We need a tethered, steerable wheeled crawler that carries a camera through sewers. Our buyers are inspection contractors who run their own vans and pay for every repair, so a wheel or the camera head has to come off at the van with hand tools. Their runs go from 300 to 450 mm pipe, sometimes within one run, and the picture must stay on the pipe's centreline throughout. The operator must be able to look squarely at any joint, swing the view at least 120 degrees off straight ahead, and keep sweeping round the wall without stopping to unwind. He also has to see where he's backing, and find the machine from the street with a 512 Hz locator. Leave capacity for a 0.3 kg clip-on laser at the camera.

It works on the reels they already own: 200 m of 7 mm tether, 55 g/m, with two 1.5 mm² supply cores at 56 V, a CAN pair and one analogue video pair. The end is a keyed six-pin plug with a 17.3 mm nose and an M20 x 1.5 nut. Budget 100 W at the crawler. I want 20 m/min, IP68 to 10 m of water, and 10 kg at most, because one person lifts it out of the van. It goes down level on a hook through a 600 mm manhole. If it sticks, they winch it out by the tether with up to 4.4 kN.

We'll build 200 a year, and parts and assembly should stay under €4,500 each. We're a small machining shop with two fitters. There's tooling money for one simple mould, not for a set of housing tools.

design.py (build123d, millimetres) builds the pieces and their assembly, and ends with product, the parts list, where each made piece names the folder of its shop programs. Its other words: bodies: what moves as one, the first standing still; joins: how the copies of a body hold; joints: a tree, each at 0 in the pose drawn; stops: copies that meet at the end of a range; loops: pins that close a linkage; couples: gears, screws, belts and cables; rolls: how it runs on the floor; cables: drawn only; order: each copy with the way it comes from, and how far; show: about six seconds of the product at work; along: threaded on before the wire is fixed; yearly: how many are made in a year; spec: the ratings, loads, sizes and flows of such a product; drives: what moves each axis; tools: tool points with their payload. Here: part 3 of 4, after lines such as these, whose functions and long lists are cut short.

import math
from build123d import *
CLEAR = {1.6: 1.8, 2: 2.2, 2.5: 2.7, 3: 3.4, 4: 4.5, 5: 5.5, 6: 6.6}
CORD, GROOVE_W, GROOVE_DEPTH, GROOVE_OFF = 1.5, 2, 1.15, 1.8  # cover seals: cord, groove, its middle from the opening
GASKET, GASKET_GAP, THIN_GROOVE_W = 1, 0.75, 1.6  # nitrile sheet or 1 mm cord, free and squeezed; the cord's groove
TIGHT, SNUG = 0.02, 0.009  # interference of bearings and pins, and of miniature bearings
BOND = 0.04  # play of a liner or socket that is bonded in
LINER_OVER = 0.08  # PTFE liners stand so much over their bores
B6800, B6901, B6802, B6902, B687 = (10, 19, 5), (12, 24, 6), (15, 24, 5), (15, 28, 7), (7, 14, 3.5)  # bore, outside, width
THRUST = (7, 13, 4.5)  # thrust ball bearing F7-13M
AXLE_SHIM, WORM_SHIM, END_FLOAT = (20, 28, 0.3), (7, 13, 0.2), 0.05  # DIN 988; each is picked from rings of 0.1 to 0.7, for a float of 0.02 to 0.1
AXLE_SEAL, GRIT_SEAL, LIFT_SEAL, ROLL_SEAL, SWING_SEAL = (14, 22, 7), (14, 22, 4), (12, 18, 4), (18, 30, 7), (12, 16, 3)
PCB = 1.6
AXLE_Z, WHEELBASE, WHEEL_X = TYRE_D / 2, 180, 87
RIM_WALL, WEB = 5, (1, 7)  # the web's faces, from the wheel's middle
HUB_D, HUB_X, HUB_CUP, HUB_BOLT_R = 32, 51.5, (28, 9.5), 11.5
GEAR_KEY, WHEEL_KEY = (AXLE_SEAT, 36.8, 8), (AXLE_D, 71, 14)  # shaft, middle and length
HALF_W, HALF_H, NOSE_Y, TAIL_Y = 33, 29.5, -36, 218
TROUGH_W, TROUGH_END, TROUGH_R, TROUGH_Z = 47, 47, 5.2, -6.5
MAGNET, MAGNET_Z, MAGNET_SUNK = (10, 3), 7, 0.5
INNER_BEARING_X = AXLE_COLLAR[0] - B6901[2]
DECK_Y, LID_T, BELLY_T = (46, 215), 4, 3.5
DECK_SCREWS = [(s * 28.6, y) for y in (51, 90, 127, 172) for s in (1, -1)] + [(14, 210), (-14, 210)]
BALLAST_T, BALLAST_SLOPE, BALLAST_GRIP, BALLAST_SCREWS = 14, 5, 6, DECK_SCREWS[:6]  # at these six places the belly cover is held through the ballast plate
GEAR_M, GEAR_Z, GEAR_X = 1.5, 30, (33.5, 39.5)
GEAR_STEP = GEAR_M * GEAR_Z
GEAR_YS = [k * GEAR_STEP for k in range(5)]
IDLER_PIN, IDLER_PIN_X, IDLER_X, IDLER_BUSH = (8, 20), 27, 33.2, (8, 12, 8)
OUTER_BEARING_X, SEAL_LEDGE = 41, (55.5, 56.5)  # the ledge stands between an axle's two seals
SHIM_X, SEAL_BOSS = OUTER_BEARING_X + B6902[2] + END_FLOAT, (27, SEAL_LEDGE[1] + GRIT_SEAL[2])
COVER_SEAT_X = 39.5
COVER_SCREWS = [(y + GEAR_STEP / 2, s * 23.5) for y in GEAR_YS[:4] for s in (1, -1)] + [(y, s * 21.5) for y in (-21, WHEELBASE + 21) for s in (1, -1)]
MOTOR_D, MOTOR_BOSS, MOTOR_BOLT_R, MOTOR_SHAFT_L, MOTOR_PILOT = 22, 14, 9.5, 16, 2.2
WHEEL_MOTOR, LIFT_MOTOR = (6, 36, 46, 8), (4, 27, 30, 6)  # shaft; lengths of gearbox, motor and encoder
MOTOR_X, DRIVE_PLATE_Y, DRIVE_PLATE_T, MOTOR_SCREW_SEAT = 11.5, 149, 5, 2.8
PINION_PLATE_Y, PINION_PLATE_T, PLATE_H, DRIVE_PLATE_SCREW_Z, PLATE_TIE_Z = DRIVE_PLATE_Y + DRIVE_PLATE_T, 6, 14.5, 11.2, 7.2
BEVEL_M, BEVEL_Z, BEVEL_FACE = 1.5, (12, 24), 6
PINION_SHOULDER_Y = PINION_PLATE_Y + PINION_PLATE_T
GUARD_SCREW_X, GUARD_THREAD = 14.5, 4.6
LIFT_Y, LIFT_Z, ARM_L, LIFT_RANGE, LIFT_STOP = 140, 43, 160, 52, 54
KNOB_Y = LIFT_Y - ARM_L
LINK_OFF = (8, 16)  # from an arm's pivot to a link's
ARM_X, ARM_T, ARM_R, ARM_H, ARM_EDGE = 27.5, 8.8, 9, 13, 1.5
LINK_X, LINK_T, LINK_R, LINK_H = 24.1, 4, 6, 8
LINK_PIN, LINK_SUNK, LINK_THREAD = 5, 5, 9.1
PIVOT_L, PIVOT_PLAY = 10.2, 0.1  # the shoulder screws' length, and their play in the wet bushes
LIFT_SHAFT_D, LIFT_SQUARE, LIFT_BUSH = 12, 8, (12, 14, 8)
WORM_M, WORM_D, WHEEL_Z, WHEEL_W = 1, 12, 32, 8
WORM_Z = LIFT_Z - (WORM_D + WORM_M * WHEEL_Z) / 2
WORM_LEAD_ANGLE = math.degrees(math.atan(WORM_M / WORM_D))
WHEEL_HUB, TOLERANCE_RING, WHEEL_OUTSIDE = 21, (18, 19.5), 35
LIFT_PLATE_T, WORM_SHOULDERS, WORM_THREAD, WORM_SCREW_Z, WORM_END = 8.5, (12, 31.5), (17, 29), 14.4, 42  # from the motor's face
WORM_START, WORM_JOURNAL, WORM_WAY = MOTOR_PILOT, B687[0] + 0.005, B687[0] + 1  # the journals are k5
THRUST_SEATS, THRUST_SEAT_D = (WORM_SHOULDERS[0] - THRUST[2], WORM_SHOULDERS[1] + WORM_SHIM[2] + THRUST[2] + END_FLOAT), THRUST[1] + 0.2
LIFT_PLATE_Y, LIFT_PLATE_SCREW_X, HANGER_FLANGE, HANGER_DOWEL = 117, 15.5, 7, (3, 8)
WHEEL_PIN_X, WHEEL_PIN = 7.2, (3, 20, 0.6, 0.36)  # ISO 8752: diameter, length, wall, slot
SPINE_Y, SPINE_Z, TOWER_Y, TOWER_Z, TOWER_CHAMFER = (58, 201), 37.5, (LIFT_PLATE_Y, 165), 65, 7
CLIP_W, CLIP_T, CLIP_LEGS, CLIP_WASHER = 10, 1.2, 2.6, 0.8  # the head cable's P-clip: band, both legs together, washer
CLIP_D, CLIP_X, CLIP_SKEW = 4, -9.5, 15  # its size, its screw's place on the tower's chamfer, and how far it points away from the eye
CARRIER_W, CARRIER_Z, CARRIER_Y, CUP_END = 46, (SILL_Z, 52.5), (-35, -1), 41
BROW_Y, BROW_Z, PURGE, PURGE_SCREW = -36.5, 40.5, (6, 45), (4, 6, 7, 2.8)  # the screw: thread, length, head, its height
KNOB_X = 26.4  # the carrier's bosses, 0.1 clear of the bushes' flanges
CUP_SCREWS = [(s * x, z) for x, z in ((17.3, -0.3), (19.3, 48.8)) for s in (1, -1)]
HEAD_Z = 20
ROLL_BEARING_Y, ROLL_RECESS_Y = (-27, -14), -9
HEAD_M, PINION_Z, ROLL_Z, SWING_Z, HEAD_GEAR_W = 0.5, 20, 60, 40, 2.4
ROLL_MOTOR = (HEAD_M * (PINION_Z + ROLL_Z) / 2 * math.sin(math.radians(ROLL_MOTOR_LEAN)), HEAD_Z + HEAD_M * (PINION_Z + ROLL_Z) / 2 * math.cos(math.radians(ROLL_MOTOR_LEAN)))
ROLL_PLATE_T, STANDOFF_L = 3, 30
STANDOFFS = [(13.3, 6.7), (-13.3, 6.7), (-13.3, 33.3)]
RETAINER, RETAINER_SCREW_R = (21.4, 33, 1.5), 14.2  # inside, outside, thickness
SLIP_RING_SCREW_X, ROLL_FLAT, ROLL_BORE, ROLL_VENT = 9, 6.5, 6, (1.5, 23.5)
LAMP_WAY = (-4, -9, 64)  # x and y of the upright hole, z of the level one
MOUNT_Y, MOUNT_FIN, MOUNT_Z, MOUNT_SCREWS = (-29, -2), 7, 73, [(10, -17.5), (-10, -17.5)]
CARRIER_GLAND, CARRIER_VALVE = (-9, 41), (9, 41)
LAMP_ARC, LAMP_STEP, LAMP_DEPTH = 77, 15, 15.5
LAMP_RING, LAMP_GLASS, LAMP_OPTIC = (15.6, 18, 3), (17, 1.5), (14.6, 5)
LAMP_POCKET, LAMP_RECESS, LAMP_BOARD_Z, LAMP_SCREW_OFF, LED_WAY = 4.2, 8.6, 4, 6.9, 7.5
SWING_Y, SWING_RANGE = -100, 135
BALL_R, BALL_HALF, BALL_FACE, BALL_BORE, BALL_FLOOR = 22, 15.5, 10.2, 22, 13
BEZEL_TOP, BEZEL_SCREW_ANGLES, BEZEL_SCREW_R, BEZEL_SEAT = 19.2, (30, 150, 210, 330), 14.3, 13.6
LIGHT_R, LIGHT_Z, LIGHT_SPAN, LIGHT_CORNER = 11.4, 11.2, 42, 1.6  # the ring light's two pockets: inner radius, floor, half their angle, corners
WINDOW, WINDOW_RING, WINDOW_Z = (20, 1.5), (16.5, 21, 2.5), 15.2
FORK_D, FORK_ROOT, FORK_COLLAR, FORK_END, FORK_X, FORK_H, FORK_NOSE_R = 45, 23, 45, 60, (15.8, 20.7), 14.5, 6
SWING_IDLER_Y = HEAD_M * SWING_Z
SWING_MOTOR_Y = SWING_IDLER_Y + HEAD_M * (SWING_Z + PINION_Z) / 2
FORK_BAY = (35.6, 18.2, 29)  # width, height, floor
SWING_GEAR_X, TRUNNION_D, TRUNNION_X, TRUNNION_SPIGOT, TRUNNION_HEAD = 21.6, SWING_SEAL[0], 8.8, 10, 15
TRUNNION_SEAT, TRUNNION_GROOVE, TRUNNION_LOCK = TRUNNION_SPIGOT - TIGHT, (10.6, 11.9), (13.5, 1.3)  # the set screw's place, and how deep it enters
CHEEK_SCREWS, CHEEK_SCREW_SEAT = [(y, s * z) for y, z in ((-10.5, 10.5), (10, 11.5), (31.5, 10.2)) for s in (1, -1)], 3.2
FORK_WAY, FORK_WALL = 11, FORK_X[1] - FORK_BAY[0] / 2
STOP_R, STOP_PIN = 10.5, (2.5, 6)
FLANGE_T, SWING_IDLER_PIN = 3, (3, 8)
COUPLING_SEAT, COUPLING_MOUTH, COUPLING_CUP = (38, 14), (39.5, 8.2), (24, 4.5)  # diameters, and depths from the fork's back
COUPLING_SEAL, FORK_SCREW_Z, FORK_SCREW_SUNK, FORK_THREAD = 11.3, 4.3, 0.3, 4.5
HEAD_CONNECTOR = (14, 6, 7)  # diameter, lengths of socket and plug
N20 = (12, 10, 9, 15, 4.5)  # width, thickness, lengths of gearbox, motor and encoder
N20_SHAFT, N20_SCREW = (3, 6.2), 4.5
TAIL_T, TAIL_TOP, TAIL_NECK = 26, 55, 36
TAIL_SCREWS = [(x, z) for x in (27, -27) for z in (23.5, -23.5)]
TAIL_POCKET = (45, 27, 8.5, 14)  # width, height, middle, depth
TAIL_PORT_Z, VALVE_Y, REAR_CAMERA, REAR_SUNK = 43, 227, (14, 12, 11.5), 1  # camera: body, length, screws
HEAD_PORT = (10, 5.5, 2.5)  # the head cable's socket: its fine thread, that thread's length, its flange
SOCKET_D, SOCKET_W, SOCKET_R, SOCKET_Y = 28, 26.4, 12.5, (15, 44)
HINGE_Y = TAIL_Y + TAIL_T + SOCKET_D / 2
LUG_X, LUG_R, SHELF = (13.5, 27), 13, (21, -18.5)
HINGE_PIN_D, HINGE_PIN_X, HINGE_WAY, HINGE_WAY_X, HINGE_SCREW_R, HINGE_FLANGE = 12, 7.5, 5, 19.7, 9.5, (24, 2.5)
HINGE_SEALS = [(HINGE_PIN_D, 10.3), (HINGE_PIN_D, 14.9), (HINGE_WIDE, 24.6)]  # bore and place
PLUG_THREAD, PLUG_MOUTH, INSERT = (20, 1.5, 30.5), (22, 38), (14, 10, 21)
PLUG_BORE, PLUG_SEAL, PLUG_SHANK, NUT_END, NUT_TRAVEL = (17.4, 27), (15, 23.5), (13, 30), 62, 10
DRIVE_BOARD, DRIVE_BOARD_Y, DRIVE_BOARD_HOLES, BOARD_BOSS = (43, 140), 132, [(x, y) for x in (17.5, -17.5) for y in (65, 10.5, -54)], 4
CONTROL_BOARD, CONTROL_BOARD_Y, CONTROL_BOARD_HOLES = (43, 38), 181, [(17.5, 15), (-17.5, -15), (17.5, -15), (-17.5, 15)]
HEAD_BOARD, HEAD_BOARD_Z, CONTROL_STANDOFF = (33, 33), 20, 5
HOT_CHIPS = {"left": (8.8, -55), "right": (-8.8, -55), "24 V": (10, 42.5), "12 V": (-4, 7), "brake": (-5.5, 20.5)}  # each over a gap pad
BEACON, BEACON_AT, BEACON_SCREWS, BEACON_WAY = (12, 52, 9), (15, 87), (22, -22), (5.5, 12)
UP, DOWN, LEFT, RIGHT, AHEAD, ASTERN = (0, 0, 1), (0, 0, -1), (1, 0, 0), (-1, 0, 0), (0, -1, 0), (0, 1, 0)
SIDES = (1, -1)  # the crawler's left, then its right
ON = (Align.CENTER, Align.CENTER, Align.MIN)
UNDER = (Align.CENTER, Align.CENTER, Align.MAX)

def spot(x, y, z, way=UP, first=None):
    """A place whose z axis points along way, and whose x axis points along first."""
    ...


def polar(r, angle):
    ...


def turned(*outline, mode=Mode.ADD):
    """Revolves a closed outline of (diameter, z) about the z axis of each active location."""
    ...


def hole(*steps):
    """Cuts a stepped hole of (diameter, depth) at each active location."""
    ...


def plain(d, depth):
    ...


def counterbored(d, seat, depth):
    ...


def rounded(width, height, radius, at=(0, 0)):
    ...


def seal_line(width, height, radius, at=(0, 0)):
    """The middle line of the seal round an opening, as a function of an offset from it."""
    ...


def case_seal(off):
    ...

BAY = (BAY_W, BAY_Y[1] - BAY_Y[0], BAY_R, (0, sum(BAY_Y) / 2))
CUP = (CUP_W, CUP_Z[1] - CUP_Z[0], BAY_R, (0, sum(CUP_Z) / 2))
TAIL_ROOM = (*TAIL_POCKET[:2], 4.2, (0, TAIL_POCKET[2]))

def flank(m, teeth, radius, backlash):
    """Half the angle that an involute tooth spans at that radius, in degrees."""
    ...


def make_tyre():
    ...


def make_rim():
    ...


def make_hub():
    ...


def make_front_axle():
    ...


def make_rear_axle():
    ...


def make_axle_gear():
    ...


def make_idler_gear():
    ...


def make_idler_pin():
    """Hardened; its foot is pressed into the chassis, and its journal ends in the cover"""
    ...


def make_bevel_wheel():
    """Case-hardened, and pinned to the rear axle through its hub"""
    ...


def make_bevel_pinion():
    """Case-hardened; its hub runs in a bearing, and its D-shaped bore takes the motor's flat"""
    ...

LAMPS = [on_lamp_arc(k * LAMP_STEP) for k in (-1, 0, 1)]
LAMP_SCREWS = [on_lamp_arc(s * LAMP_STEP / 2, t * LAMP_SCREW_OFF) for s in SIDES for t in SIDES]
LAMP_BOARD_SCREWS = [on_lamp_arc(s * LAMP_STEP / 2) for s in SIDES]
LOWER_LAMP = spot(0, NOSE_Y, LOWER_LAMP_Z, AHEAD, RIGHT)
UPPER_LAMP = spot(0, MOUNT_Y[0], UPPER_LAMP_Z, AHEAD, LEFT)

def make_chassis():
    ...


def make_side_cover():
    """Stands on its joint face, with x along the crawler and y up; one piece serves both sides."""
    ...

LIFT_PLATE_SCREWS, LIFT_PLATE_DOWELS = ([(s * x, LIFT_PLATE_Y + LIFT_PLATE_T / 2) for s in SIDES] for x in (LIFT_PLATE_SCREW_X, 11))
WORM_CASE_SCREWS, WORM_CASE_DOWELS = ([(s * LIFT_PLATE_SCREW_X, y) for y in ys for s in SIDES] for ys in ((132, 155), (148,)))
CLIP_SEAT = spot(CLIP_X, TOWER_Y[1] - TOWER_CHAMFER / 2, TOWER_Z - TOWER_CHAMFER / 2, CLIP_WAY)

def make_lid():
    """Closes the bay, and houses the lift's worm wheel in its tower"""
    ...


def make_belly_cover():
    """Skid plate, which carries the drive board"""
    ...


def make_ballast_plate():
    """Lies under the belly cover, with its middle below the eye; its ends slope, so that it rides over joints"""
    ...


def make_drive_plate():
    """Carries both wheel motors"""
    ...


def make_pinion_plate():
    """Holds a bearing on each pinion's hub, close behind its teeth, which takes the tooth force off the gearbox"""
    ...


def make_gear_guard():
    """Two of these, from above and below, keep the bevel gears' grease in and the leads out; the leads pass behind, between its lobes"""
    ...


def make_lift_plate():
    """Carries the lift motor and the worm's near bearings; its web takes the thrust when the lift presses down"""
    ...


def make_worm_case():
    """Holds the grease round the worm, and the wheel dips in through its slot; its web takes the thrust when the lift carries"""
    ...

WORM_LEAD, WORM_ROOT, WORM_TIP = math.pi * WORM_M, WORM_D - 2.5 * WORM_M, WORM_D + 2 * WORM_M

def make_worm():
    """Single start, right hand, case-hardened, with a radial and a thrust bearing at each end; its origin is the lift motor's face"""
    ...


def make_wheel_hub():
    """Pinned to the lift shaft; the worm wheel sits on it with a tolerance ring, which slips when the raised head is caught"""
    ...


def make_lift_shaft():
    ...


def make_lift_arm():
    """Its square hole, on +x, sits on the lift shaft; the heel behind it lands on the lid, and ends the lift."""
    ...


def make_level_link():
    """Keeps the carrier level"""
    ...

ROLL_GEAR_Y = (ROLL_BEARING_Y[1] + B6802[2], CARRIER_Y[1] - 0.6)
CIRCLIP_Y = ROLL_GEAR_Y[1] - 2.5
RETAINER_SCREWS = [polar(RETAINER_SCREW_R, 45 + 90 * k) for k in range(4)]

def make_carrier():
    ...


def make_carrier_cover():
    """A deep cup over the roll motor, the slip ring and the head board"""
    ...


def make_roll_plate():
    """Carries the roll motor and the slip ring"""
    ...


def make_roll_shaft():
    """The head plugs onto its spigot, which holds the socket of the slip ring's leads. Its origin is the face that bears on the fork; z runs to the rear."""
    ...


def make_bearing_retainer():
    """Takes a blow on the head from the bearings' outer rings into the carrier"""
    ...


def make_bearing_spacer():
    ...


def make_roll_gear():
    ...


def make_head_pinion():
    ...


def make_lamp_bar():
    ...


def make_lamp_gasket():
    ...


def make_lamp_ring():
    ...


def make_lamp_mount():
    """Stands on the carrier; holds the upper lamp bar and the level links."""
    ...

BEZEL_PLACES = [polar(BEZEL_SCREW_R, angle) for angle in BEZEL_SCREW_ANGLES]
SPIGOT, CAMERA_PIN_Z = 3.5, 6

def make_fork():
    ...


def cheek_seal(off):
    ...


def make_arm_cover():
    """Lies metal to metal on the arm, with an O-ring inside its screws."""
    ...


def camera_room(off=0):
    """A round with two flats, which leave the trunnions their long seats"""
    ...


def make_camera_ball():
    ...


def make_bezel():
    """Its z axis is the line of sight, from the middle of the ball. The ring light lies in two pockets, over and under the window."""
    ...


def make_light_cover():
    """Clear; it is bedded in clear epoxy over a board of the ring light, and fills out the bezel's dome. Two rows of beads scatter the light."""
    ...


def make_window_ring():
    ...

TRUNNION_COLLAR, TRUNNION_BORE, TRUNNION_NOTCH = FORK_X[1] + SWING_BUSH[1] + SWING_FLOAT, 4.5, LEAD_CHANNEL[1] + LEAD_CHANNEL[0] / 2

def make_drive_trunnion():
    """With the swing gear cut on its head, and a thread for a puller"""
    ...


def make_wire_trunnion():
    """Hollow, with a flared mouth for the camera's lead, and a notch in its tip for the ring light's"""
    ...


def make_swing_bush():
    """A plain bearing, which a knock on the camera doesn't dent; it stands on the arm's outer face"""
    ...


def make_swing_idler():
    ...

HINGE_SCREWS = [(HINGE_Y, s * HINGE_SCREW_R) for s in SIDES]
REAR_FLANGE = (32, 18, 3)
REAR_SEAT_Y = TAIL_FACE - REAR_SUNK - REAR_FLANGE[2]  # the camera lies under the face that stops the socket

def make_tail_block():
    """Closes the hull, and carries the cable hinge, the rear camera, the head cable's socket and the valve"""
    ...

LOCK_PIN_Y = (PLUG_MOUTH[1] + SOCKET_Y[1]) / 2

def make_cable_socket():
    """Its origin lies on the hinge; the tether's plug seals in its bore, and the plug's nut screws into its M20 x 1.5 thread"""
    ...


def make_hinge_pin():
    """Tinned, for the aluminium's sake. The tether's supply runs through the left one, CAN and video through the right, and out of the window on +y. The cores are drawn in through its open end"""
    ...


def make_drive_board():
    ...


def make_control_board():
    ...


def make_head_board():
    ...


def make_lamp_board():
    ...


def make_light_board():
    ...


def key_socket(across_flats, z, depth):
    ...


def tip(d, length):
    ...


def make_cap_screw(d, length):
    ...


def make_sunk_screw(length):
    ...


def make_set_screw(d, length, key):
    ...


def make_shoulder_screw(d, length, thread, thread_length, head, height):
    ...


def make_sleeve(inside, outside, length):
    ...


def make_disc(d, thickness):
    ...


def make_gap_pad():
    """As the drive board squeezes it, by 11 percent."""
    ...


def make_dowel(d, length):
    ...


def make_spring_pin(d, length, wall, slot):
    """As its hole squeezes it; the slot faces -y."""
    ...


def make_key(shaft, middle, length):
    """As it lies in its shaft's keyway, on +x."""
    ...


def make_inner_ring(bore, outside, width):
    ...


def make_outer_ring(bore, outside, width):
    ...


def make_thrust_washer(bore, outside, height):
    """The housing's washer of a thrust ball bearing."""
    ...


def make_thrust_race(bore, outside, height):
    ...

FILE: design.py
def make_lip_seal(shaft, outside, width):
    """Its closed side lies on z = 0."""
    at = lambda f, g: (shaft + f * (outside - shaft), g * width)
    with BuildPart() as seal:
        turned(*[at(*p) for p in ((0.93, 0), (1, 0.1), (1, 0.9), (0.93, 1), (0.74, 1), (0.72, 0.3), (0.4, 0.3), (0.5, 0.66), (0.42, 0.95), (0.3, 0.95), (0, 0.76), (0, 0.68), (0.26, 0.28), (0, 0.12), (0, 0.04), (0.3, 0))])
    return seal.part


def make_flanged_bush(bore, outside, length, flange):
    """The flange's underside lies on z = 0, and the body goes down."""
    inside = bore - 0.03 + PIVOT_PLAY
    with BuildPart() as bush:
        turned((inside, 1), (flange, 1), (flange, 0), (outside, 0), (outside, 1.5 - length), (outside - 0.6, 1 - length), (inside, 1 - length))
    return bush.part


def make_o_ring(bore, cord):
    with BuildPart() as ring:
        Torus((bore + cord) / 2, cord / 2)
    return ring.part


def make_cord_ring(line, cord=CORD):
    """An O-ring as it lies in its groove, about z = 0."""
    path = line(0).face().outer_wire()
    with BuildPart() as ring:
        with BuildSketch(Plane(path @ 0, z_dir=path % 0)):
            Circle(cord / 2)
        sweep(path=path)
    return ring.part


EXTERNAL_CIRCLIP_T = 1  # ring thickness
EXTERNAL_CIRCLIP_LUG = 3.6  # height of the lugs, across the ring
EXTERNAL_CIRCLIP_B = 2.2  # ring's width opposite the gap
EXTERNAL_CIRCLIP_HOLE = 1.7  # plier holes
EXTERNAL_CIRCLIP_WIDE = 3.4  # width of a lug, along the ring
EXTERNAL_CIRCLIP_GROOVE = 14.3  # groove diameter
EXTERNAL_CIRCLIP_GAP = 3.3  # gap between the lugs, fitted

def make_external_circlip_ring():
    inner = EXTERNAL_CIRCLIP_GROOVE / 2  # it sits on the groove's floor
    across = EXTERNAL_CIRCLIP_GAP / 2 + EXTERNAL_CIRCLIP_WIDE / 2  # from the middle to a plier hole
    with BuildPart() as ring:
        with BuildSketch() as flat:
            with Locations((0, 0.2 * EXTERNAL_CIRCLIP_B)):
                Circle(inner + 0.8 * EXTERNAL_CIRCLIP_B)  # off centre: the ring thins towards its lugs
            with Locations((-across, -0.6 * inner), (across, -0.6 * inner)):
                Rectangle(EXTERNAL_CIRCLIP_WIDE, inner + EXTERNAL_CIRCLIP_LUG, align=(Align.CENTER, Align.MAX))
            Circle(inner + EXTERNAL_CIRCLIP_LUG, mode=Mode.INTERSECT)
            Circle(inner, mode=Mode.SUBTRACT)
            Rectangle(EXTERNAL_CIRCLIP_GAP, inner + 2 * EXTERNAL_CIRCLIP_LUG, align=(Align.CENTER, Align.MAX), mode=Mode.SUBTRACT)
            fillet(flat.vertices(), 0.15 * EXTERNAL_CIRCLIP_B)
            down = math.sqrt((inner + EXTERNAL_CIRCLIP_LUG - EXTERNAL_CIRCLIP_HOLE) ** 2 - across**2)
            with Locations((-across, -down), (across, -down)):
                Circle(EXTERNAL_CIRCLIP_HOLE / 2, mode=Mode.SUBTRACT)  # for the pliers
        extrude(amount=EXTERNAL_CIRCLIP_T)
    return ring.part


def make_standoff(d, length, stud, flats):
    with BuildPart() as standoff:
        with BuildSketch():
            RegularPolygon(flats / 2, 6, major_radius=False)
        extrude(amount=length)
        Cylinder(d / 2, stud, align=UNDER)
        with Locations((0, 0, length)):
            plain(d, min(length - 1.2, 5))
    return standoff.part


def make_gear_motor(shaft, gearbox, can, encoder):
    """A planetary gearmotor with its face on z = 0."""
    back, d = -gearbox - can, MOTOR_D
    with BuildPart() as motor:
        turned((0, 2), (MOTOR_BOSS, 2), (MOTOR_BOSS, 0), (d, 0), (d, -5), (d - 0.6, -5), (d - 0.6, -5.5), (d, -5.5), (d, -gearbox), (d - 0.8, -gearbox), (d - 0.8, -gearbox - 1), (d, -gearbox - 1),
               (d, back + 0.6), (d - 1.2, back), (16, back), (16, back - encoder), (0, back - encoder))
        with PolarLocations(MOTOR_BOLT_R, 4, 45):
            plain(2, 4.8)
        with Locations((0, 0, 2)):
            plain(shaft + 0.1, 8)
    return motor.part


def make_motor_shaft(d, length, flat_from, inside):
    with BuildPart() as shaft:
        turned((0, -inside), (d, -inside), (d, length - 0.3), (d - 0.6, length), (0, length))
        with Locations((d / 2 - 0.5, 0, flat_from)):
            Box(d, d, length, align=(Align.MIN, Align.CENTER, Align.MIN), mode=Mode.SUBTRACT)
    return shaft.part


def make_head_motor():
    """A 12 mm gearmotor with its face on z = 0 and its two screws along x."""
    width, thick, gearbox, can, encoder = N20
    with BuildPart() as motor:
        Box(width, thick, gearbox, align=UNDER)
        with BuildSketch(Plane.XY.offset(-gearbox)):
            Circle(width / 2)
            Rectangle(width + 1, thick, mode=Mode.INTERSECT)
        extrude(amount=-can)
        with Locations((0, 0, -gearbox - can)):
            Box(width - 1, thick, 1.5, align=UNDER)
            Cylinder(3.8, encoder, align=UNDER)
        Cylinder(2, 0.8, align=ON)
        with GridLocations(2 * N20_SCREW, 0, 2, 1):
            plain(1.6, 2.2)
        with Locations((0, 0, 0.8)):
            plain(N20_SHAFT[0] + 0.06, 5.8)
    return motor.part


def make_worm_wheel():
    """Throated: to each side of the middle its teeth rise round the worm, and touch it along a line."""
    pitch = WORM_M * WHEEL_Z / 2

    def section(z):
        rise = lambda r: r - math.sqrt(r * r - z * z)
        root, tip = pitch - 1.25 * WORM_M + rise(WORM_TIP / 2 + 0.25 * WORM_M), min(pitch + WORM_M + rise(WORM_ROOT / 2 + 0.25 * WORM_M), WHEEL_OUTSIDE / 2)
        play = 0.06 + 0.012 * z * z - 2 * rise(WORM_D / 2) * math.tan(math.radians(20))
        twist, radii = math.degrees(z * math.tan(math.radians(WORM_LEAD_ANGLE)) / pitch), [root + k / 3 * (tip - root) for k in range(4)]
        tooth = [(r, -flank(WORM_M, WHEEL_Z, r, play)) for r in radii] + [(r, flank(WORM_M, WHEEL_Z, r, play)) for r in radii[::-1]]
        return Wire.make_polygon([(*polar(r, twist + 360 * k / WHEEL_Z + angle), z) for k in range(WHEEL_Z) for r, angle in tooth])

    with BuildPart() as wheel:
        add(Solid.make_loft([section(k * WHEEL_W / 4) for k in range(-2, 3)], ruled=True))
        Cylinder(TOLERANCE_RING[1] / 2, WHEEL_W, mode=Mode.SUBTRACT)
    return wheel.part


def make_slip_ring():
    """The capsule's fixed part, with its flange on z = 0."""
    with BuildPart() as capsule:
        turned((0, 0), (23, 0), (23, 2), (12.4, 2), (12.4, 19.5), (0, 19.5))
        with Locations((0, 0, 2)), GridLocations(2 * SLIP_RING_SCREW_X, 0, 2, 1):
            plain(CLEAR[2], 2)
        with Locations(spot(0, 0, 0, DOWN)):
            plain(ROLL_BORE + 0.1, 15)
    return capsule.part


def make_slip_ring_rotor():
    with BuildPart() as rotor:
        turned((0, -9), (ROLL_BORE - 0.04, -9), (ROLL_BORE - 0.04, 14.9), (0, 14.9))
    return rotor.part


def make_zoom_camera():
    """Looks along z from the middle of the ball."""
    front = BALL_FACE - SPIGOT
    with BuildPart() as camera:
        turned((0, -BALL_FLOOR), (BALL_BORE - 0.3, -BALL_FLOOR), (BALL_BORE - 0.3, front), (15.4, front), (15.4, 14), (13, 14), (12, 13.2), (7, 13.7), (0, 13.9))
        extrude(camera_room(-0.15), amount=BALL_R, both=True, mode=Mode.INTERSECT)
        with Locations((0, CAMERA_PIN_Z, -BALL_FLOOR)):
            Cylinder(1.45, 2, align=UNDER)  # keys it in the ball
    return camera.part


def make_lamp_optic():
    d, height = LAMP_OPTIC
    with BuildPart() as optic:
        turned((5, 0), (10, 0), (d, height - 1.5), (d, height), (5, height), (4.4, height - 1.2), (0, height - 0.6), (0, 1), (5, 1))
    return optic.part


def make_rear_camera():
    """Looks along z; a lens and three lamps in a sealed flanged body."""
    width, height, thick = REAR_FLANGE
    with BuildPart() as camera:
        with BuildSketch():
            SlotOverall(width, height)
        extrude(amount=thick)
        d, end = REAR_CAMERA[0], thick - REAR_CAMERA[1]
        turned((0, 0), (d, 0), (d, -2), (d - 1.5, -2), (d - 1.5, -3.4), (d, -3.4), (d, end), (0, end))
        with Locations((0, 0, thick)):
            hole((7, 0), (5.5, 0.8), (0, 0.3))
            with PolarLocations(6.3, 3, 90):
                hole((3.6, 0), (2.6, 0.7), (0, 0.2))
            with GridLocations(2 * REAR_CAMERA[2], 0, 2, 1):
                counterbored(2, 2, thick)
    return camera.part


def hexagon(across_flats, z0, z1):
    with BuildSketch(Plane.XY.offset(z0), mode=Mode.PRIVATE) as outline:
        RegularPolygon(across_flats / 2, 6, major_radius=False)
    extrude(outline.sketch, amount=z1 - z0)


def make_gland():
    with BuildPart() as gland:
        turned((0, -4.5), (8, -4.5), (8, 0), (9, 0), (9, 11), (10, 11), (7.5, 14), (0, 14))
        hexagon(11, 0, 3)
        hexagon(11, 5, 11)
        with Locations((0, 0, 14)):
            plain(4.6, 19)
    return gland.part


def make_valve():
    with BuildPart() as valve:
        turned((0, -5), (8, -5), (8, 3), (9, 3), (9, 9), (7.5, 10), (0, 10))
        hexagon(11, 0, 3)
    return valve.part


def make_screw_plug(d, length, head, height):
    with BuildPart() as plug:
        turned(*tip(d, length), (d, 0), (head, 0), (head, height - 0.5), (head - 1, height), (0, height))
        key_socket(max(d / 2, 2.5), height, d / 2)
    return plug.part


def clip_reach(d):
    """From a P-clip's screw to its cable: along the legs, and over their underside."""
    return d / 2 + 8, d / 2 + CLIP_T


def make_cable_clip(d):
    """A P-clip, which stands on z = 0 with its screw on the origin; the cable runs along y, on -x."""
    (reach, height), loop, bend, leg = clip_reach(d), (d + CLIP_T) / 2, 1 + CLIP_T / 2, CLIP_LEGS - CLIP_T / 2
    fall = math.degrees(math.asin((height - leg - bend) / (loop + bend)))
    knee = polar(loop + bend, fall)[0] - reach
    with BuildPart() as clip:
        with BuildLine(Plane.XZ) as path:
            Line((CLIP_W / 2, CLIP_T / 2), (-reach, CLIP_T / 2))
            CenterArc((-reach, height), loop, -90, -270 - fall)
            CenterArc((knee, leg + bend), bend, 180 - fall, 90 + fall)
            Line((knee, leg), (CLIP_W / 2, leg))
        with BuildSketch(Plane((CLIP_W / 2, 0, CLIP_T / 2), x_dir=ASTERN, z_dir=RIGHT)):
            Rectangle(CLIP_W, CLIP_T)
        sweep(path=path.line)
        with Locations((0, 0, CLIP_LEGS)):
            plain(4.4, CLIP_LEGS)
        fillet(clip.edges().filter_by(Axis.Z).group_by(Axis.X)[-1], 0.4 * CLIP_W)
    return clip.part


def make_cable_port():
    """Its flange's underside lies on z = 0."""
    d, length, flange = HEAD_PORT
    with BuildPart() as port:
        Cylinder(d / 2, length, align=UNDER)
        hexagon(13, 0, flange)
        with Locations((0, 0, flange)):
            plain(8, 5)  # M8 x 1
    return port.part


CABLE_PLUG_L = 20


def make_cable_plug():
    with BuildPart() as plug:
        turned((0, -5), (8, -5), (8, 0.5), (10, 0.5), (10, 6), (8, 6), (8, 7), (9.5, 7), (9.5, 15), (6, CABLE_PLUG_L), (0, CABLE_PLUG_L))
    return plug.part


def make_head_connector(length):
    """One half of the pair; the gas passes through its middle."""
    return make_sleeve(1.5, HEAD_CONNECTOR[0], length)


def make_beacon():
    """Stands on z = 0 with two ears; its lead leaves by a spigot that passes through the lid."""
    width, length, height = BEACON
    with BuildPart() as beacon:
        extrude(rounded(width, length, 3), amount=2)
        extrude(rounded(width, length - 14, 3), amount=height)
        fillet(beacon.edges().group_by(Axis.Z)[-1], 2)
        with Locations(*[(0, y, 2) for y in BEACON_SCREWS]):
            plain(CLEAR[2.5], 2)
        with Locations((0, BEACON_WAY[1], 0)):
            Cylinder(BEACON_WAY[0] / 2 - 0.1, SPINE_Z - HALF_H, align=UNDER)
    return beacon.part


CONTACTS, INSERT_KEY = [(0, 0), *[polar(3.8, 60 * k) for k in range(1, 6)]], (4.4, 0)


def make_socket_insert():
    d, length = INSERT[0], INSERT[2] - INSERT[1]
    with BuildPart() as insert:
        Cylinder(d / 2, length, align=ON)
        Cylinder(4.95, INSERT[1] - HINGE_PIN_D / 2, align=UNDER)  # a collar keeps the cores off the socket's steel
        Cylinder(4.3, INSERT[1] - HINGE_PIN_D / 2, align=UNDER, mode=Mode.SUBTRACT)
        with Locations((0, 0, length)):
            with Locations(*CONTACTS):
                Cylinder(0.6, 5, align=ON)
            with Locations(INSERT_KEY):
                Box(2, 2, 6, align=ON)  # the key leads the pins
    return insert.part


PLUG_END = 130


def make_tether_plug():
    """Stands along z from the hinge: keyed nose with its seal's groove, shank for the nut, potted cone and steel armour. It is pushed in, and never turns."""
    nose, face, (floor, seal), (shank, collar), cone = PLUG_BORE[0] - 0.1, INSERT[2], PLUG_SEAL, PLUG_SHANK, NUT_END + NUT_TRAVEL
    ribs = [p for z in range(cone + 22, PLUG_END - 2, 3) for p in ((9, z), (10.6, z + 1), (10.6, z + 2))]
    with BuildPart() as plug:
        turned((0, face), (nose - 0.6, face), (nose, face + 0.3), (nose, seal - GROOVE_W / 2), (floor, seal - GROOVE_W / 2), (floor, seal + GROOVE_W / 2), (nose, seal + GROOVE_W / 2), (nose, collar),
               (shank, collar), (shank, cone), (23, cone), (23, cone + 4), (13, cone + 20), (9, cone + 20), *ribs, (9, PLUG_END), (0, PLUG_END))
        with Locations((0, 0, face)):
            with Locations(*CONTACTS):
                Cylinder(0.61, 5.5, align=ON, mode=Mode.SUBTRACT)
            with Locations(INSERT_KEY):
                Box(2.1, 2.1, 6.5, align=ON, mode=Mode.SUBTRACT)
    return plug.part


def make_coupling_nut():
    """Turns freely on the plug's shank, and slides back along it, so that key and pins are home before its thread starts."""
    (thread, _, depth), (pilot, step), (shank, collar), grip = PLUG_THREAD, PLUG_MOUTH, PLUG_SHANK, SOCKET_Y[1] + 0.5
    with BuildPart() as nut:
        turned((shank + 0.1, collar), (17.5, collar), (17.5, depth + 0.5), (thread, depth + 0.5), (thread, step + 0.5), (pilot, step + 0.5), (pilot, grip), (26, grip), (26, NUT_END - 1.5), (23, NUT_END), (shank + 0.1, NUT_END))
        with Locations((0, 0, grip + 2)), PolarLocations(13.6, 12):
            Cylinder(1.6, NUT_END - grip, align=ON, mode=Mode.SUBTRACT)
    return nut.part


# ---------------------------------------------------------------- where things stand
HULL = Pos(0, 0, AXLE_Z)
HEAD = HULL * Pos(0, SWING_Y, HEAD_Z)
WHEELS = [(s, y) for s in SIDES for y in (0, WHEELBASE)]  # left front, left rear, right front, right rear
IDLERS = [(s, y) for s in SIDES for y in GEAR_YS[1:4]]
SEAL_SINK, RING_SINK = GROOVE_DEPTH - CORD / 2, GASKET_GAP - GASKET / 2
LINK_PIVOTS = [(s, y + LINK_OFF[0]) for s in SIDES for y in (LIFT_Y, KNOB_Y)]
LINK_Z = LIFT_Z + LINK_OFF[1]
ROLL_FACE = CARRIER_Y[1] + ROLL_PLATE_T
HEAD_BOARD_Y = ROLL_FACE + STANDOFF_L + PCB


def side(s, x, y, z=0, first=None, inward=False):
    """A place x out from the middle on side s, facing outward."""
    return HULL * spot(s * x, y, z, (-s if inward else s, 0, 0), first)


def cheek(s, x, y=0, z=0, first=ASTERN):
    return HEAD * spot(s * x, y, z, (s, 0, 0), first)


def astern(x, y, z, first=None):
    return HULL * spot(x, y, z, ASTERN, first)


def ahead(x, y, z, first=None):
    return HULL * spot(x, y, z, AHEAD, first)


def flat(x, y, z, way=UP):
    return HULL * spot(x, y, z, way)


def lift(z):
    return Pos(0, 0, z)


MOTORS = [astern(s * MOTOR_X, DRIVE_PLATE_Y, 0, (s, 0, 0)) for s in SIDES]
MOTOR_SHAFTS = [place * Rot(0, 0, -180 / BEVEL_Z[0]) for place in MOTORS]
PINIONS = [ahead(s * MOTOR_X, WHEELBASE, 0, (s, 0, 0)) * Rot(0, 0, 180 / BEVEL_Z[0]) for s in SIDES]
WORM = astern(0, LIFT_PLATE_Y, WORM_Z, DOWN)
LIFT_SHAFT = side(1, 0, LIFT_Y, LIFT_Z, DOWN)
COVERS = [side(s, HALF_W, WHEELBASE / 2, 0, (0, s, 0)) for s in SIDES]
LAMP_SEATS = [HULL * UPPER_LAMP, HULL * LOWER_LAMP]
LAMP_BARS = [seat * lift(GASKET_GAP) for seat in LAMP_SEATS]
LAMP_FACES = [bar * Pos(x, y, LAMP_DEPTH) for bar in LAMP_BARS for x, y in LAMPS]
GLASS_DEPTH = LAMP_RING[2] + LAMP_GLASS[1]
HEAD_MOTORS = [ahead(ROLL_MOTOR[0], ROLL_FACE, ROLL_MOTOR[1], LEFT), cheek(1, FORK_BAY[0] / 2, SWING_MOTOR_Y, first=UP)]
HEAD_SHAFTS = [HEAD_MOTORS[0] * Rot(0, 0, 90 + 180 / PINION_Z), HEAD_MOTORS[1] * Rot(0, 0, 90)]
SIGHT = HEAD * spot(0, 0, 0, AHEAD, LEFT)
HINGE_PINS = [side(s, 0, HINGE_Y, 0, (0, 0, s)) for s in SIDES]
REAR_VIEW = astern(0, REAR_SEAT_Y, TAIL_PORT_Z, LEFT)
BOLT_CIRCLE = [polar(MOTOR_BOLT_R, 45 + 90 * k) for k in range(4)]
GUARDS = [HULL, HULL * Rot(0, 180, 0)]
FORK_BACK = SWING_Y + FORK_END
COUPLING = astern(0, FORK_BACK, HEAD_Z)
RADIALS = [UP, LEFT, DOWN, RIGHT]
LIGHTS = [SIGHT, SIGHT * Rot(0, 0, 180)]
PORT = ahead(0, TAIL_Y, TAIL_PORT_Z, LEFT)
CLIP = CLIP_SEAT * Rot(0, 0, -CLIP_SKEW)
THRUSTS = [WORM * lift(THRUST_SEATS[0]), WORM * spot(0, 0, THRUST_SEATS[1] - END_FLOAT, DOWN)]

if __name__ == "__main__":
    tyre, rim, hub, front_axle, rear_axle, axle_gear, idler_gear = make_tyre(), make_rim(), make_hub(), make_front_axle(), make_rear_axle(), make_axle_gear(), make_idler_gear()
    side_cover, side_seal, bay_seal = make_side_cover(), make_cord_ring(case_seal), make_cord_ring(seal_line(*BAY))
    bevel_wheel, bevel_pinion, wheel_motor, wheel_motor_shaft = make_bevel_wheel(), make_bevel_pinion(), make_gear_motor(*WHEEL_MOTOR), make_motor_shaft(WHEEL_MOTOR[0], MOTOR_SHAFT_L, 4, 5.9)
    lift_arm, level_link, head_pinion, arm_cover, arm_seal, hinge_pin = make_lift_arm(), make_level_link(), make_head_pinion(), make_arm_cover(), make_cord_ring(cheek_seal, GASKET), make_hinge_pin()
    idler_pin, gear_guard, swing_bush, light_board, light_cover, hinge_plug = make_idler_pin(), make_gear_guard(), make_swing_bush(), make_light_board(), make_light_cover(), make_screw_plug(8, 5, 12, 2.5)
    lamp_bar, lamp_gasket, lamp_board, lamp_ring, lamp_optic, lamp_glass = make_lamp_bar(), make_lamp_gasket(), make_lamp_board(), make_lamp_ring(), make_lamp_optic(), make_disc(*LAMP_GLASS)
    head_motor, head_motor_shaft, valve = make_head_motor(), make_motor_shaft(*N20_SHAFT, 1, 4.9), make_valve()
    inner = {b: make_inner_ring(*b) for b in (B6800, B6901, B6802, B6902, B687)}
    outer = {b: make_outer_ring(*b) for b in inner}
    lip = {s: make_lip_seal(*s) for s in (AXLE_SEAL, GRIT_SEAL, LIFT_SEAL, ROLL_SEAL, SWING_SEAL)}
    cap = {s: make_cap_screw(*s) for s in ((1.6, 3), (1.6, 6), (1.6, 8), (2, 5), (2, 6), (2, 12), (2, 16), (2.5, 5), (2.5, 6), (3, 8), (3, 12), (3, 16), (3, 25), (4, 8), (4, 10), (4, 12), (5, 30), (6, 16))}
    sunk = {length: make_sunk_screw(length) for length in (6, 10, 16)}
    dowel = {s: make_dowel(*s) for s in ((3, 16), HANGER_DOWEL, SWING_IDLER_PIN, STOP_PIN)}
    o_ring = {d: make_o_ring(d, 1) for d in (7, 8.5, 10.5, 12.5, 15, 17, 20.5)}
    set_screw, trunnion_screw, gear_key, wheel_key = make_set_screw(3, 3, 1.5), make_set_screw(2, 6, 0.9), make_key(*GEAR_KEY), make_key(*WHEEL_KEY)
    thrust_washer, thrust_race, axle_shim = make_thrust_washer(*THRUST), make_thrust_race(*THRUST), make_sleeve(*AXLE_SHIM)
    idler_bush, lift_bush, arm_bush, link_bush = make_sleeve(IDLER_BUSH[0] + 0.01, *IDLER_BUSH[1:]), make_sleeve(*LIFT_BUSH), make_flanged_bush(8, 10, 10, 15), make_flanged_bush(LINK_PIN, 7, 5, 11)
    arm_pivot, link_pivot = make_shoulder_screw(8, PIVOT_L, 6, 11, 13, 5.5), make_shoulder_screw(LINK_PIN, PIVOT_L, 4, 8, 9, 4)
    wheel_washer, arm_washer, clip_washer = make_sleeve(6.4, 12, 1.6), make_sleeve(4.3, 12, 1), make_sleeve(4.3, 9, CLIP_WASHER)
    long_standoff, short_standoff = make_standoff(2, STANDOFF_L, 7, 4), make_standoff(2.5, CONTROL_STANDOFF, 4, 5)
    hinge_liner, tail_liner, gap_pad = make_sleeve(5.5, 6.5 + LINER_OVER, 8), make_sleeve(4.2, HINGE_WAY - BOND, 22), make_gap_pad()

    assembly = Compound(children=[
        HULL * make_chassis(),  # Chassis-1
        *[place * side_cover for place in COVERS],  # Side cover
        *[place * lift(SEAL_SINK) * side_seal for place in COVERS],  # Side cover seal
        *[side(s, COVER_SEAT_X, y, z) * cap[3, 12] for s in SIDES for y, z in COVER_SCREWS],  # Side cover screw
        astern(0, TROUGH_END + MAGNET_SUNK, MAGNET_Z) * make_disc(*MAGNET),  # Home magnet-1
        HULL * make_lid(),  # Lid-1
        HULL * make_belly_cover(),  # Belly cover-1
        *[HULL * lift(s * (HALF_H - SEAL_SINK)) * bay_seal for s in SIDES],  # Bay seal
        *[flat(x, y, z, way) * sunk[10] for z, way, places in ((HALF_H + LID_T, UP, DECK_SCREWS), (-HALF_H - BELLY_T, DOWN, DECK_SCREWS[len(BALLAST_SCREWS):])) for x, y in places],  # Deck screw
        HULL * make_ballast_plate(),  # Ballast plate-1
        *[flat(x, y, -HALF_H - BELLY_T - BALLAST_GRIP, DOWN) * cap[3, 16] for x, y in BALLAST_SCREWS],  # Ballast screw
        # wheels
        *[side(s, WHEEL_X, y) * tyre for s, y in WHEELS],  # Tyre
        *[side(s, WHEEL_X, y) * rim for s, y in WHEELS],  # Rim
        *[side(s, 0, y) * hub for s, y in WHEELS],  # Hub
        *[side(s, WHEEL_X + WEB[1], y) * Pos(*polar(HUB_BOLT_R, 45 + 90 * k)) * cap[4, 12] for s, y in WHEELS for k in range(4)],  # Hub screw
        *[side(s, WHEEL_X + WEB[1], y) * wheel_washer for s, y in WHEELS],  # Wheel washer
        *[side(s, WHEEL_X + WEB[1] + 1.6, y) * cap[6, 16] for s, y in WHEELS],  # Wheel screw
        *[side(s, 0, y) * wheel_key for s, y in WHEELS],  # Wheel key
        # axles and side gears
        *[side(s, 0, 0) * front_axle for s in SIDES],  # Front axle
        *[side(s, 0, WHEELBASE) * rear_axle for s in SIDES],  # Rear axle
        *[side(s, 0, y) * axle_gear for s, y in WHEELS],  # Axle gear
        *[side(s, 0, y) * gear_key for s, y in WHEELS],  # Gear key
        *[side(s, INNER_BEARING_X, y) * inner[B6901] for s, y in WHEELS],  # Chassis bearing inner ring
        *[side(s, INNER_BEARING_X, y) * outer[B6901] for s, y in WHEELS],  # Chassis bearing outer ring
        *[side(s, OUTER_BEARING_X, y) * inner[B6902] for s, y in WHEELS],  # Cover bearing inner ring
        *[side(s, OUTER_BEARING_X, y) * outer[B6902] for s, y in WHEELS],  # Cover bearing outer ring
        *[side(s, SHIM_X, y) * axle_shim for s, y in WHEELS],  # Axle shim
        *[side(s, SEAL_LEDGE[0], y, inward=True) * lip[AXLE_SEAL] for s, y in WHEELS],  # Axle seal
        *[side(s, SEAL_LEDGE[1], y) * lip[GRIT_SEAL] for s, y in WHEELS],  # Grit seal
        *[side(s, 0, y) * Rot(0, 0, 180 / GEAR_Z * y / GEAR_STEP) * idler_gear for s, y in IDLERS],  # Idler gear
        *[side(s, IDLER_X, y) * idler_bush for s, y in IDLERS],  # Idler bush
        *[side(s, 0, y) * idler_pin for s, y in IDLERS],  # Idler pin
        # wheel motors
        HULL * make_drive_plate(),  # Drive plate-1
        HULL * make_pinion_plate(),  # Pinion plate-1
        *[astern(0, PINION_SHOULDER_Y - 3, s * PLATE_TIE_Z) * cap[3, 8] for s in SIDES],  # Pinion plate screw
        *[side(s, HALF_W, PINION_PLATE_Y + PINION_PLATE_T / 2, t * DRIVE_PLATE_SCREW_Z) * sunk[16] for s in SIDES for t in SIDES],  # Drive plate screw
        *[place * wheel_motor for place in MOTORS],  # Wheel motor
        *[place * wheel_motor_shaft for place in MOTOR_SHAFTS],  # Wheel motor shaft
        *[place * Pos(x, y, MOTOR_SCREW_SEAT) * cap[2, 6] for place in MOTORS for x, y in BOLT_CIRCLE],  # Motor screw
        *[ahead(s * MOTOR_X, PINION_SHOULDER_Y, 0) * inner[B6800] for s in SIDES],  # Pinion bearing inner ring
        *[ahead(s * MOTOR_X, PINION_SHOULDER_Y, 0) * outer[B6800] for s in SIDES],  # Pinion bearing outer ring
        *[place * bevel_pinion for place in PINIONS],  # Bevel pinion
        *[side(s, MOTOR_X, WHEELBASE) * bevel_wheel for s in SIDES],  # Bevel wheel
        *[flat(s * MOTOR_X, WHEELBASE, -8) * dowel[3, 16] for s in SIDES],  # Bevel pin
        *[place * gear_guard for place in GUARDS],  # Gear guard
        *[place * Pos(s * GUARD_SCREW_X, DRIVE_PLATE_Y + DRIVE_PLATE_T / 2, PLATE_H + 1.2) * cap[2, 5] for place in GUARDS for s in SIDES],  # Gear guard screw
        # lift
        HULL * make_lift_plate(),  # Lift plate-1
        HULL * make_worm_case(),  # Worm case-1
        *[flat(x, y, HALF_H - HANGER_FLANGE, DOWN) * cap[3, 12] for x, y in LIFT_PLATE_SCREWS + WORM_CASE_SCREWS],  # Lift plate screw
        *[flat(x, y, HALF_H - HANGER_DOWEL[1] / 2) * dowel[HANGER_DOWEL] for x, y in LIFT_PLATE_DOWELS + WORM_CASE_DOWELS],  # Lift plate dowel
        WORM * make_gear_motor(*LIFT_MOTOR),  # Lift motor-1
        WORM * make_motor_shaft(LIFT_MOTOR[0], MOTOR_SHAFT_L, 4, 5.9),  # Lift motor shaft-1
        *[WORM * Pos(x, y, LIFT_PLATE_T) * cap[2, 12] for x, y in BOLT_CIRCLE],  # Lift motor screw
        WORM * lift(WORM_START) * inner[B687],  # Lift plate bearing inner ring-1
        WORM * lift(WORM_START) * outer[B687],  # Lift plate bearing outer ring-1
        WORM * make_worm(),  # Worm-1
        WORM * spot(LIFT_MOTOR[0] / 2 + 2.5, 0, WORM_SCREW_Z, LEFT) * set_screw,  # Set screw-1
        *[place * thrust_washer for place in THRUSTS],  # Thrust bearing housing washer
        *[place * thrust_race for place in THRUSTS],  # Thrust bearing shaft washer
        WORM * lift(WORM_SHOULDERS[1]) * make_sleeve(*WORM_SHIM),  # Worm shim-1
        WORM * lift(WORM_END - B687[2]) * inner[B687],  # Worm bearing inner ring-1
        WORM * lift(WORM_END - B687[2]) * outer[B687],  # Worm bearing outer ring-1
        LIFT_SHAFT * make_worm_wheel(),  # Worm wheel-1
        LIFT_SHAFT * lift(-WHEEL_W / 2) * make_sleeve(TOLERANCE_RING[0] - 2 * TIGHT, TOLERANCE_RING[1] + 2 * TIGHT, WHEEL_W),  # Tolerance ring-1
        LIFT_SHAFT * make_wheel_hub(),  # Worm wheel hub-1
        LIFT_SHAFT * make_lift_shaft(),  # Lift shaft-1
        flat(WHEEL_PIN_X, LIFT_Y, LIFT_Z) * make_spring_pin(*WHEEL_PIN),  # Worm wheel pin-1
        *[side(s, CARRIER_W / 2 - LIFT_SEAL[2], LIFT_Y, LIFT_Z, inward=True) * lift_bush for s in SIDES],  # Lift shaft bush

        *[side(s, CARRIER_W / 2, LIFT_Y, LIFT_Z, inward=True) * lip[LIFT_SEAL] for s in SIDES],  # Lift shaft seal
        *[side(1, x, LIFT_Y - ARM_L / 2, LIFT_Z, ASTERN) * lift_arm for x in (ARM_X, -ARM_X - ARM_T)],  # Lift arm
        *[side(s, ARM_X + ARM_T, LIFT_Y, LIFT_Z) * arm_washer for s in SIDES],  # Arm washer
        *[side(s, ARM_X + ARM_T + 1, LIFT_Y, LIFT_Z) * cap[4, 10] for s in SIDES],  # Arm screw
        *[side(s, ARM_X, KNOB_Y, LIFT_Z, inward=True) * arm_bush for s in SIDES],  # Arm bush
        *[side(s, KNOB_X, KNOB_Y, LIFT_Z) * arm_pivot for s in SIDES],  # Arm pivot
        *[side(s, LINK_X, LIFT_Y + LINK_OFF[0] - ARM_L / 2, LINK_Z, ASTERN) * level_link for s in SIDES],  # Level link
        *[side(s, LINK_X, y, LINK_Z, inward=True) * link_bush for s, y in LINK_PIVOTS],  # Link bush
        *[side(s, CARRIER_W / 2 - LINK_SUNK, y, LINK_Z) * link_pivot for s, y in LINK_PIVOTS],  # Link pivot
        # carrier and roll axis
        HULL * make_carrier(),  # Carrier-1
        ahead(PURGE[0], BROW_Y + PURGE_SCREW[3], PURGE[1]) * make_screw_plug(*PURGE_SCREW),  # Purge screw-1
        HULL * make_carrier_cover(),  # Carrier cover-1
        ahead(0, CARRIER_Y[1] + SEAL_SINK, 0, LEFT) * make_cord_ring(seal_line(*CUP)),  # Carrier seal-1
        *[astern(x, CARRIER_Y[1] + 20, z) * cap[3, 25] for x, z in CUP_SCREWS],  # Carrier cover screw
        astern(0, CARRIER_Y[0], HEAD_Z) * lip[ROLL_SEAL],  # Roll seal-1
        *[astern(0, y, HEAD_Z) * inner[B6802] for y in ROLL_BEARING_Y],  # Roll bearing inner ring
        *[astern(0, y, HEAD_Z) * outer[B6802] for y in ROLL_BEARING_Y],  # Roll bearing outer ring
        astern(0, ROLL_BEARING_Y[0] + B6802[2], HEAD_Z) * make_bearing_spacer(),  # Bearing spacer-1
        astern(0, ROLL_RECESS_Y, HEAD_Z) * make_bearing_retainer(),  # Bearing retainer-1
        *[astern(x, ROLL_RECESS_Y + RETAINER[2], HEAD_Z + z) * cap[2, 6] for x, z in RETAINER_SCREWS],  # Retainer screw
        COUPLING * make_roll_shaft(),  # Roll shaft-1
        astern(0, ROLL_GEAR_Y[0], HEAD_Z) * make_roll_gear(),  # Roll gear-1
        COUPLING * lift(3) * make_sleeve(5, ROLL_BORE + LINER_OVER, 18),  # Roll wire bush-1
        astern(0, CIRCLIP_Y, HEAD_Z) * make_external_circlip_ring(),  # Circlip-1
        HULL * make_roll_plate(),  # Roll plate-1
        *[astern(x, ROLL_FACE, z) * long_standoff for x, z in STANDOFFS],  # Head board standoff
        *[place * head_motor for place in HEAD_MOTORS],  # Head motor
        *[place * head_motor_shaft for place in HEAD_SHAFTS],  # Head motor shaft
        *[place * lift(N20_SHAFT[1] - HEAD_GEAR_W) * head_pinion for place in HEAD_SHAFTS],  # Head pinion
        *[place * Pos(s * N20_SCREW, 0, 1.5) * cap[1.6, 3] for place in HEAD_MOTORS for s in SIDES],  # Head motor screw
        astern(0, ROLL_FACE, HEAD_Z, LEFT) * make_slip_ring(),  # Slip ring-1
        astern(0, ROLL_FACE, HEAD_Z) * make_slip_ring_rotor(),  # Slip ring rotor-1
        *[astern(s * SLIP_RING_SCREW_X, ROLL_FACE + 2, HEAD_Z) * cap[2, 5] for s in SIDES],  # Slip ring screw
        # fork and camera
        HEAD * make_fork(),  # Fork-1
        COUPLING * lift(-HEAD_CONNECTOR[1]) * make_head_connector(HEAD_CONNECTOR[1]),  # Head socket-1
        COUPLING * lift(-sum(HEAD_CONNECTOR[1:])) * make_head_connector(HEAD_CONNECTOR[2]),  # Head plug-1
        COUPLING * lift(-COUPLING_SEAL) * make_o_ring(COUPLING_SEAT[0] - 2 * GROOVE_DEPTH, CORD),  # Fork seal-1
        *[astern(0, FORK_BACK - FORK_SCREW_Z, HEAD_Z) * Rot(0, 0, 90 * k) * spot(FORK_D / 2 - FORK_SCREW_SUNK, 0, 0, LEFT) * sunk[6] for k in range(4)],  # Fork screw
        *[cheek(s, FORK_X[0]) * lip[SWING_SEAL] for s in SIDES],  # Swing seal
        *[cheek(s, FORK_X[1]) * swing_bush for s in SIDES],  # Swing bush
        cheek(1, 0) * make_drive_trunnion(),  # Drive trunnion-1
        cheek(-1, 0) * make_wire_trunnion(),  # Wire trunnion-1
        *[cheek(s, sum(TRUNNION_GROOVE) / 2) * o_ring[TRUNNION_SPIGOT - 2 * GASKET_GAP] for s in SIDES],  # Trunnion seal
        *[SIGHT * Pos(s * TRUNNION_LOCK[0], 0, TRUNNION_SPIGOT / 2 - TRUNNION_LOCK[1] + 5.85) * trunnion_screw for s in SIDES],  # Trunnion screw
        cheek(-1, TRUNNION_NOTCH) * make_sleeve(3.5, TRUNNION_BORE + LINER_OVER, 10.5),  # Trunnion wire bush-1
        cheek(-1, FORK_BAY[0] / 2, SWING_MOTOR_Y) * make_sleeve(10, FORK_WAY + LINER_OVER, FORK_WALL),  # Fork wire bush-1
        cheek(1, FORK_X[1] + 0.1, SWING_IDLER_Y) * Rot(0, 0, 180 / SWING_Z) * make_swing_idler(),  # Swing idler-1
        cheek(1, FORK_X[0] + 0.1, SWING_IDLER_Y) * dowel[SWING_IDLER_PIN],  # Swing idler pin-1
        cheek(-1, BALL_HALF - 1, STOP_R) * dowel[STOP_PIN],  # Stop pin-1
        *[cheek(s, FORK_X[1] + RING_SINK) * arm_seal for s in SIDES],  # Arm seal
        *[cheek(s, FORK_X[1]) * arm_cover for s in SIDES],  # Arm cover
        *[cheek(s, FORK_X[1] + CHEEK_SCREW_SEAT, y, z) * cap[1.6, 6] for s in SIDES for y, z in CHEEK_SCREWS],  # Arm cover screw
        HEAD * make_camera_ball(),  # Camera ball-1
        SIGHT * make_zoom_camera(),  # Zoom camera-1
        SIGHT * make_bezel(),  # Bezel-1
        SIGHT * lift(BALL_FACE - SPIGOT + 1.7) * o_ring[20.5],  # Bezel seal-1
        *[SIGHT * Pos(x, y, BEZEL_SEAT) * cap[1.6, 8] for x, y in BEZEL_PLACES],  # Bezel screw
        SIGHT * lift(WINDOW_Z - RING_SINK) * o_ring[17],  # Window seal-1
        SIGHT * lift(WINDOW_Z) * make_disc(*WINDOW),  # Window-1
        SIGHT * lift(WINDOW_Z + WINDOW[1]) * make_window_ring(),  # Window ring-1
        *[place * lift(LIGHT_Z) * light_board for place in LIGHTS],  # Light board
        *[place * light_cover for place in LIGHTS],  # Light cover
        # lamps: the upper bar first
        HULL * make_lamp_mount(),  # Lamp mount-1
        flat(*LAMP_WAY[:2], CARRIER_Z[1] - RING_SINK) * o_ring[7],  # Lamp mount seal-1
        *[flat(x, y, MOUNT_Z) * cap[3, 25] for x, y in MOUNT_SCREWS],  # Lamp mount screw
        LAMP_BARS[0] * lamp_bar,  # Upper lamp bar-1
        LAMP_BARS[1] * lamp_bar,  # Lower lamp bar-1
        *[place * lamp_gasket for place in LAMP_SEATS],  # Lamp gasket
        *[place * Pos(x, y, 12) * cap[2, 16] for place in LAMP_SEATS for x, y in LAMP_SCREWS],  # Lamp bar screw
        *[place * lift(LAMP_BOARD_Z - PCB) * lamp_board for place in LAMP_BARS],  # Lamp board
        *[place * spot(x, y, LAMP_BOARD_Z - PCB, DOWN) * cap[2, 5] for place in LAMP_BARS for x, y in LAMP_BOARD_SCREWS],  # Lamp board screw
        *[place * lift(-GLASS_DEPTH - LAMP_OPTIC[1]) * lamp_optic for place in LAMP_FACES[:3]],  # Upper lamp optic
        *[place * lift(-GLASS_DEPTH - LAMP_OPTIC[1]) * lamp_optic for place in LAMP_FACES[3:]],  # Lower lamp optic
        *[place * lift(-GLASS_DEPTH - RING_SINK) * o_ring[15] for place in LAMP_FACES],  # Lamp seal
        *[place * lift(-GLASS_DEPTH) * lamp_glass for place in LAMP_FACES],  # Lamp glass
        *[place * lift(-LAMP_RING[2]) * lamp_ring for place in LAMP_FACES],  # Lamp ring
        # tail
        HULL * make_tail_block(),  # Tail block-1
        ahead(0, TAIL_Y + SEAL_SINK, 0, LEFT) * make_cord_ring(seal_line(*TAIL_ROOM)),  # Tail seal-1
        *[astern(x, TAIL_Y + 20, z) * cap[5, 30] for x, z in TAIL_SCREWS],  # Tail screw
        flat(0, HINGE_Y, 0) * make_cable_socket(),  # Cable socket-1
        *[place * hinge_pin for place in HINGE_PINS],  # Hinge pin
        *[place * lift(HINGE_PIN_X) * hinge_liner for place in HINGE_PINS],  # Hinge wire bush
        *[astern(s * HINGE_WAY_X, TAIL_Y + TAIL_POCKET[3] + 0.5, 0) * tail_liner for s in SIDES],  # Tail wire bush
        *[place * lift(z) * o_ring[bore - 2 * GASKET_GAP] for place in HINGE_PINS for bore, z in HINGE_SEALS[:2]],  # Hinge seal
        *[place * lift(z) * o_ring[bore - 2 * GASKET_GAP] for place in HINGE_PINS for bore, z in HINGE_SEALS[2:]],  # Lug seal
        *[place * lift(LUG_X[1] + HINGE_FLANGE[1]) * hinge_plug for place in HINGE_PINS],  # Hinge pin plug
        *[side(s, LUG_X[1] + HINGE_FLANGE[1], y, z) * cap[2, 6] for s in SIDES for y, z in HINGE_SCREWS],  # Hinge pin screw
        astern(0, HINGE_Y + INSERT[1], 0) * make_socket_insert(),  # Socket insert-1
        astern(0, HINGE_Y + PLUG_SEAL[1], 0) * make_o_ring(PLUG_SEAL[0], CORD),  # Plug seal-1
        astern(0, HINGE_Y, 0) * make_tether_plug(),  # Tether plug-1
        astern(0, HINGE_Y, 0) * make_coupling_nut(),  # Coupling nut-1
        side(1, PLUG_MOUTH[0] / 2 + 3, HINGE_Y + LOCK_PIN_Y) * set_screw,  # Lock pin-1
        REAR_VIEW * make_rear_camera(),  # Rear camera-1
        REAR_VIEW * lift(-2.7) * o_ring[12.5],  # Rear camera seal-1
        *[REAR_VIEW * Pos(s * REAR_CAMERA[2], 0, 1) * cap[2, 5] for s in SIDES],  # Rear camera screw
        *[place * valve for place in (flat(0, VALVE_Y, TAIL_TOP), astern(CARRIER_VALVE[0], CUP_END, CARRIER_VALVE[1], LEFT))],  # Fill valve
        PORT * make_cable_port(),  # Head cable socket-1
        PORT * lift(HEAD_PORT[2]) * make_cable_plug(),  # Head cable plug-1
        astern(CARRIER_GLAND[0], CUP_END, CARRIER_GLAND[1], LEFT) * make_gland(),  # Gland-1
        HULL * CLIP * make_cable_clip(CLIP_D),  # Tower clip-1
        HULL * CLIP * lift(CLIP_LEGS) * clip_washer,  # Clip washer-1
        HULL * CLIP * lift(CLIP_LEGS + CLIP_WASHER) * cap[4, 8],  # Clip screw-1
        # boards and beacon
        *[flat(x, DRIVE_BOARD_Y + y, -HALF_H) * gap_pad for x, y in HOT_CHIPS.values()],  # Gap pad
        flat(0, DRIVE_BOARD_Y, BOARD_BOSS - HALF_H) * make_drive_board(),  # Drive board-1
        *[flat(x, DRIVE_BOARD_Y + y, BOARD_BOSS - HALF_H + PCB) * cap[2.5, 6] for x, y in DRIVE_BOARD_HOLES],  # Drive board screw
        flat(0, CONTROL_BOARD_Y, HALF_H - CONTROL_STANDOFF, DOWN) * make_control_board(),  # Control board-1
        *[flat(x, CONTROL_BOARD_Y + y, HALF_H, DOWN) * short_standoff for x, y in CONTROL_BOARD_HOLES],  # Control board standoff
        *[flat(x, CONTROL_BOARD_Y + y, HALF_H - CONTROL_STANDOFF - PCB, DOWN) * cap[2.5, 5] for x, y in CONTROL_BOARD_HOLES],  # Control board screw
        ahead(0, HEAD_BOARD_Y, HEAD_BOARD_Z, LEFT) * make_head_board(),  # Head board-1
        *[astern(x, HEAD_BOARD_Y, z) * cap[2, 5] for x, z in STANDOFFS],  # Head board screw
        flat(*BEACON_AT, SPINE_Z) * make_beacon(),  # Beacon-1
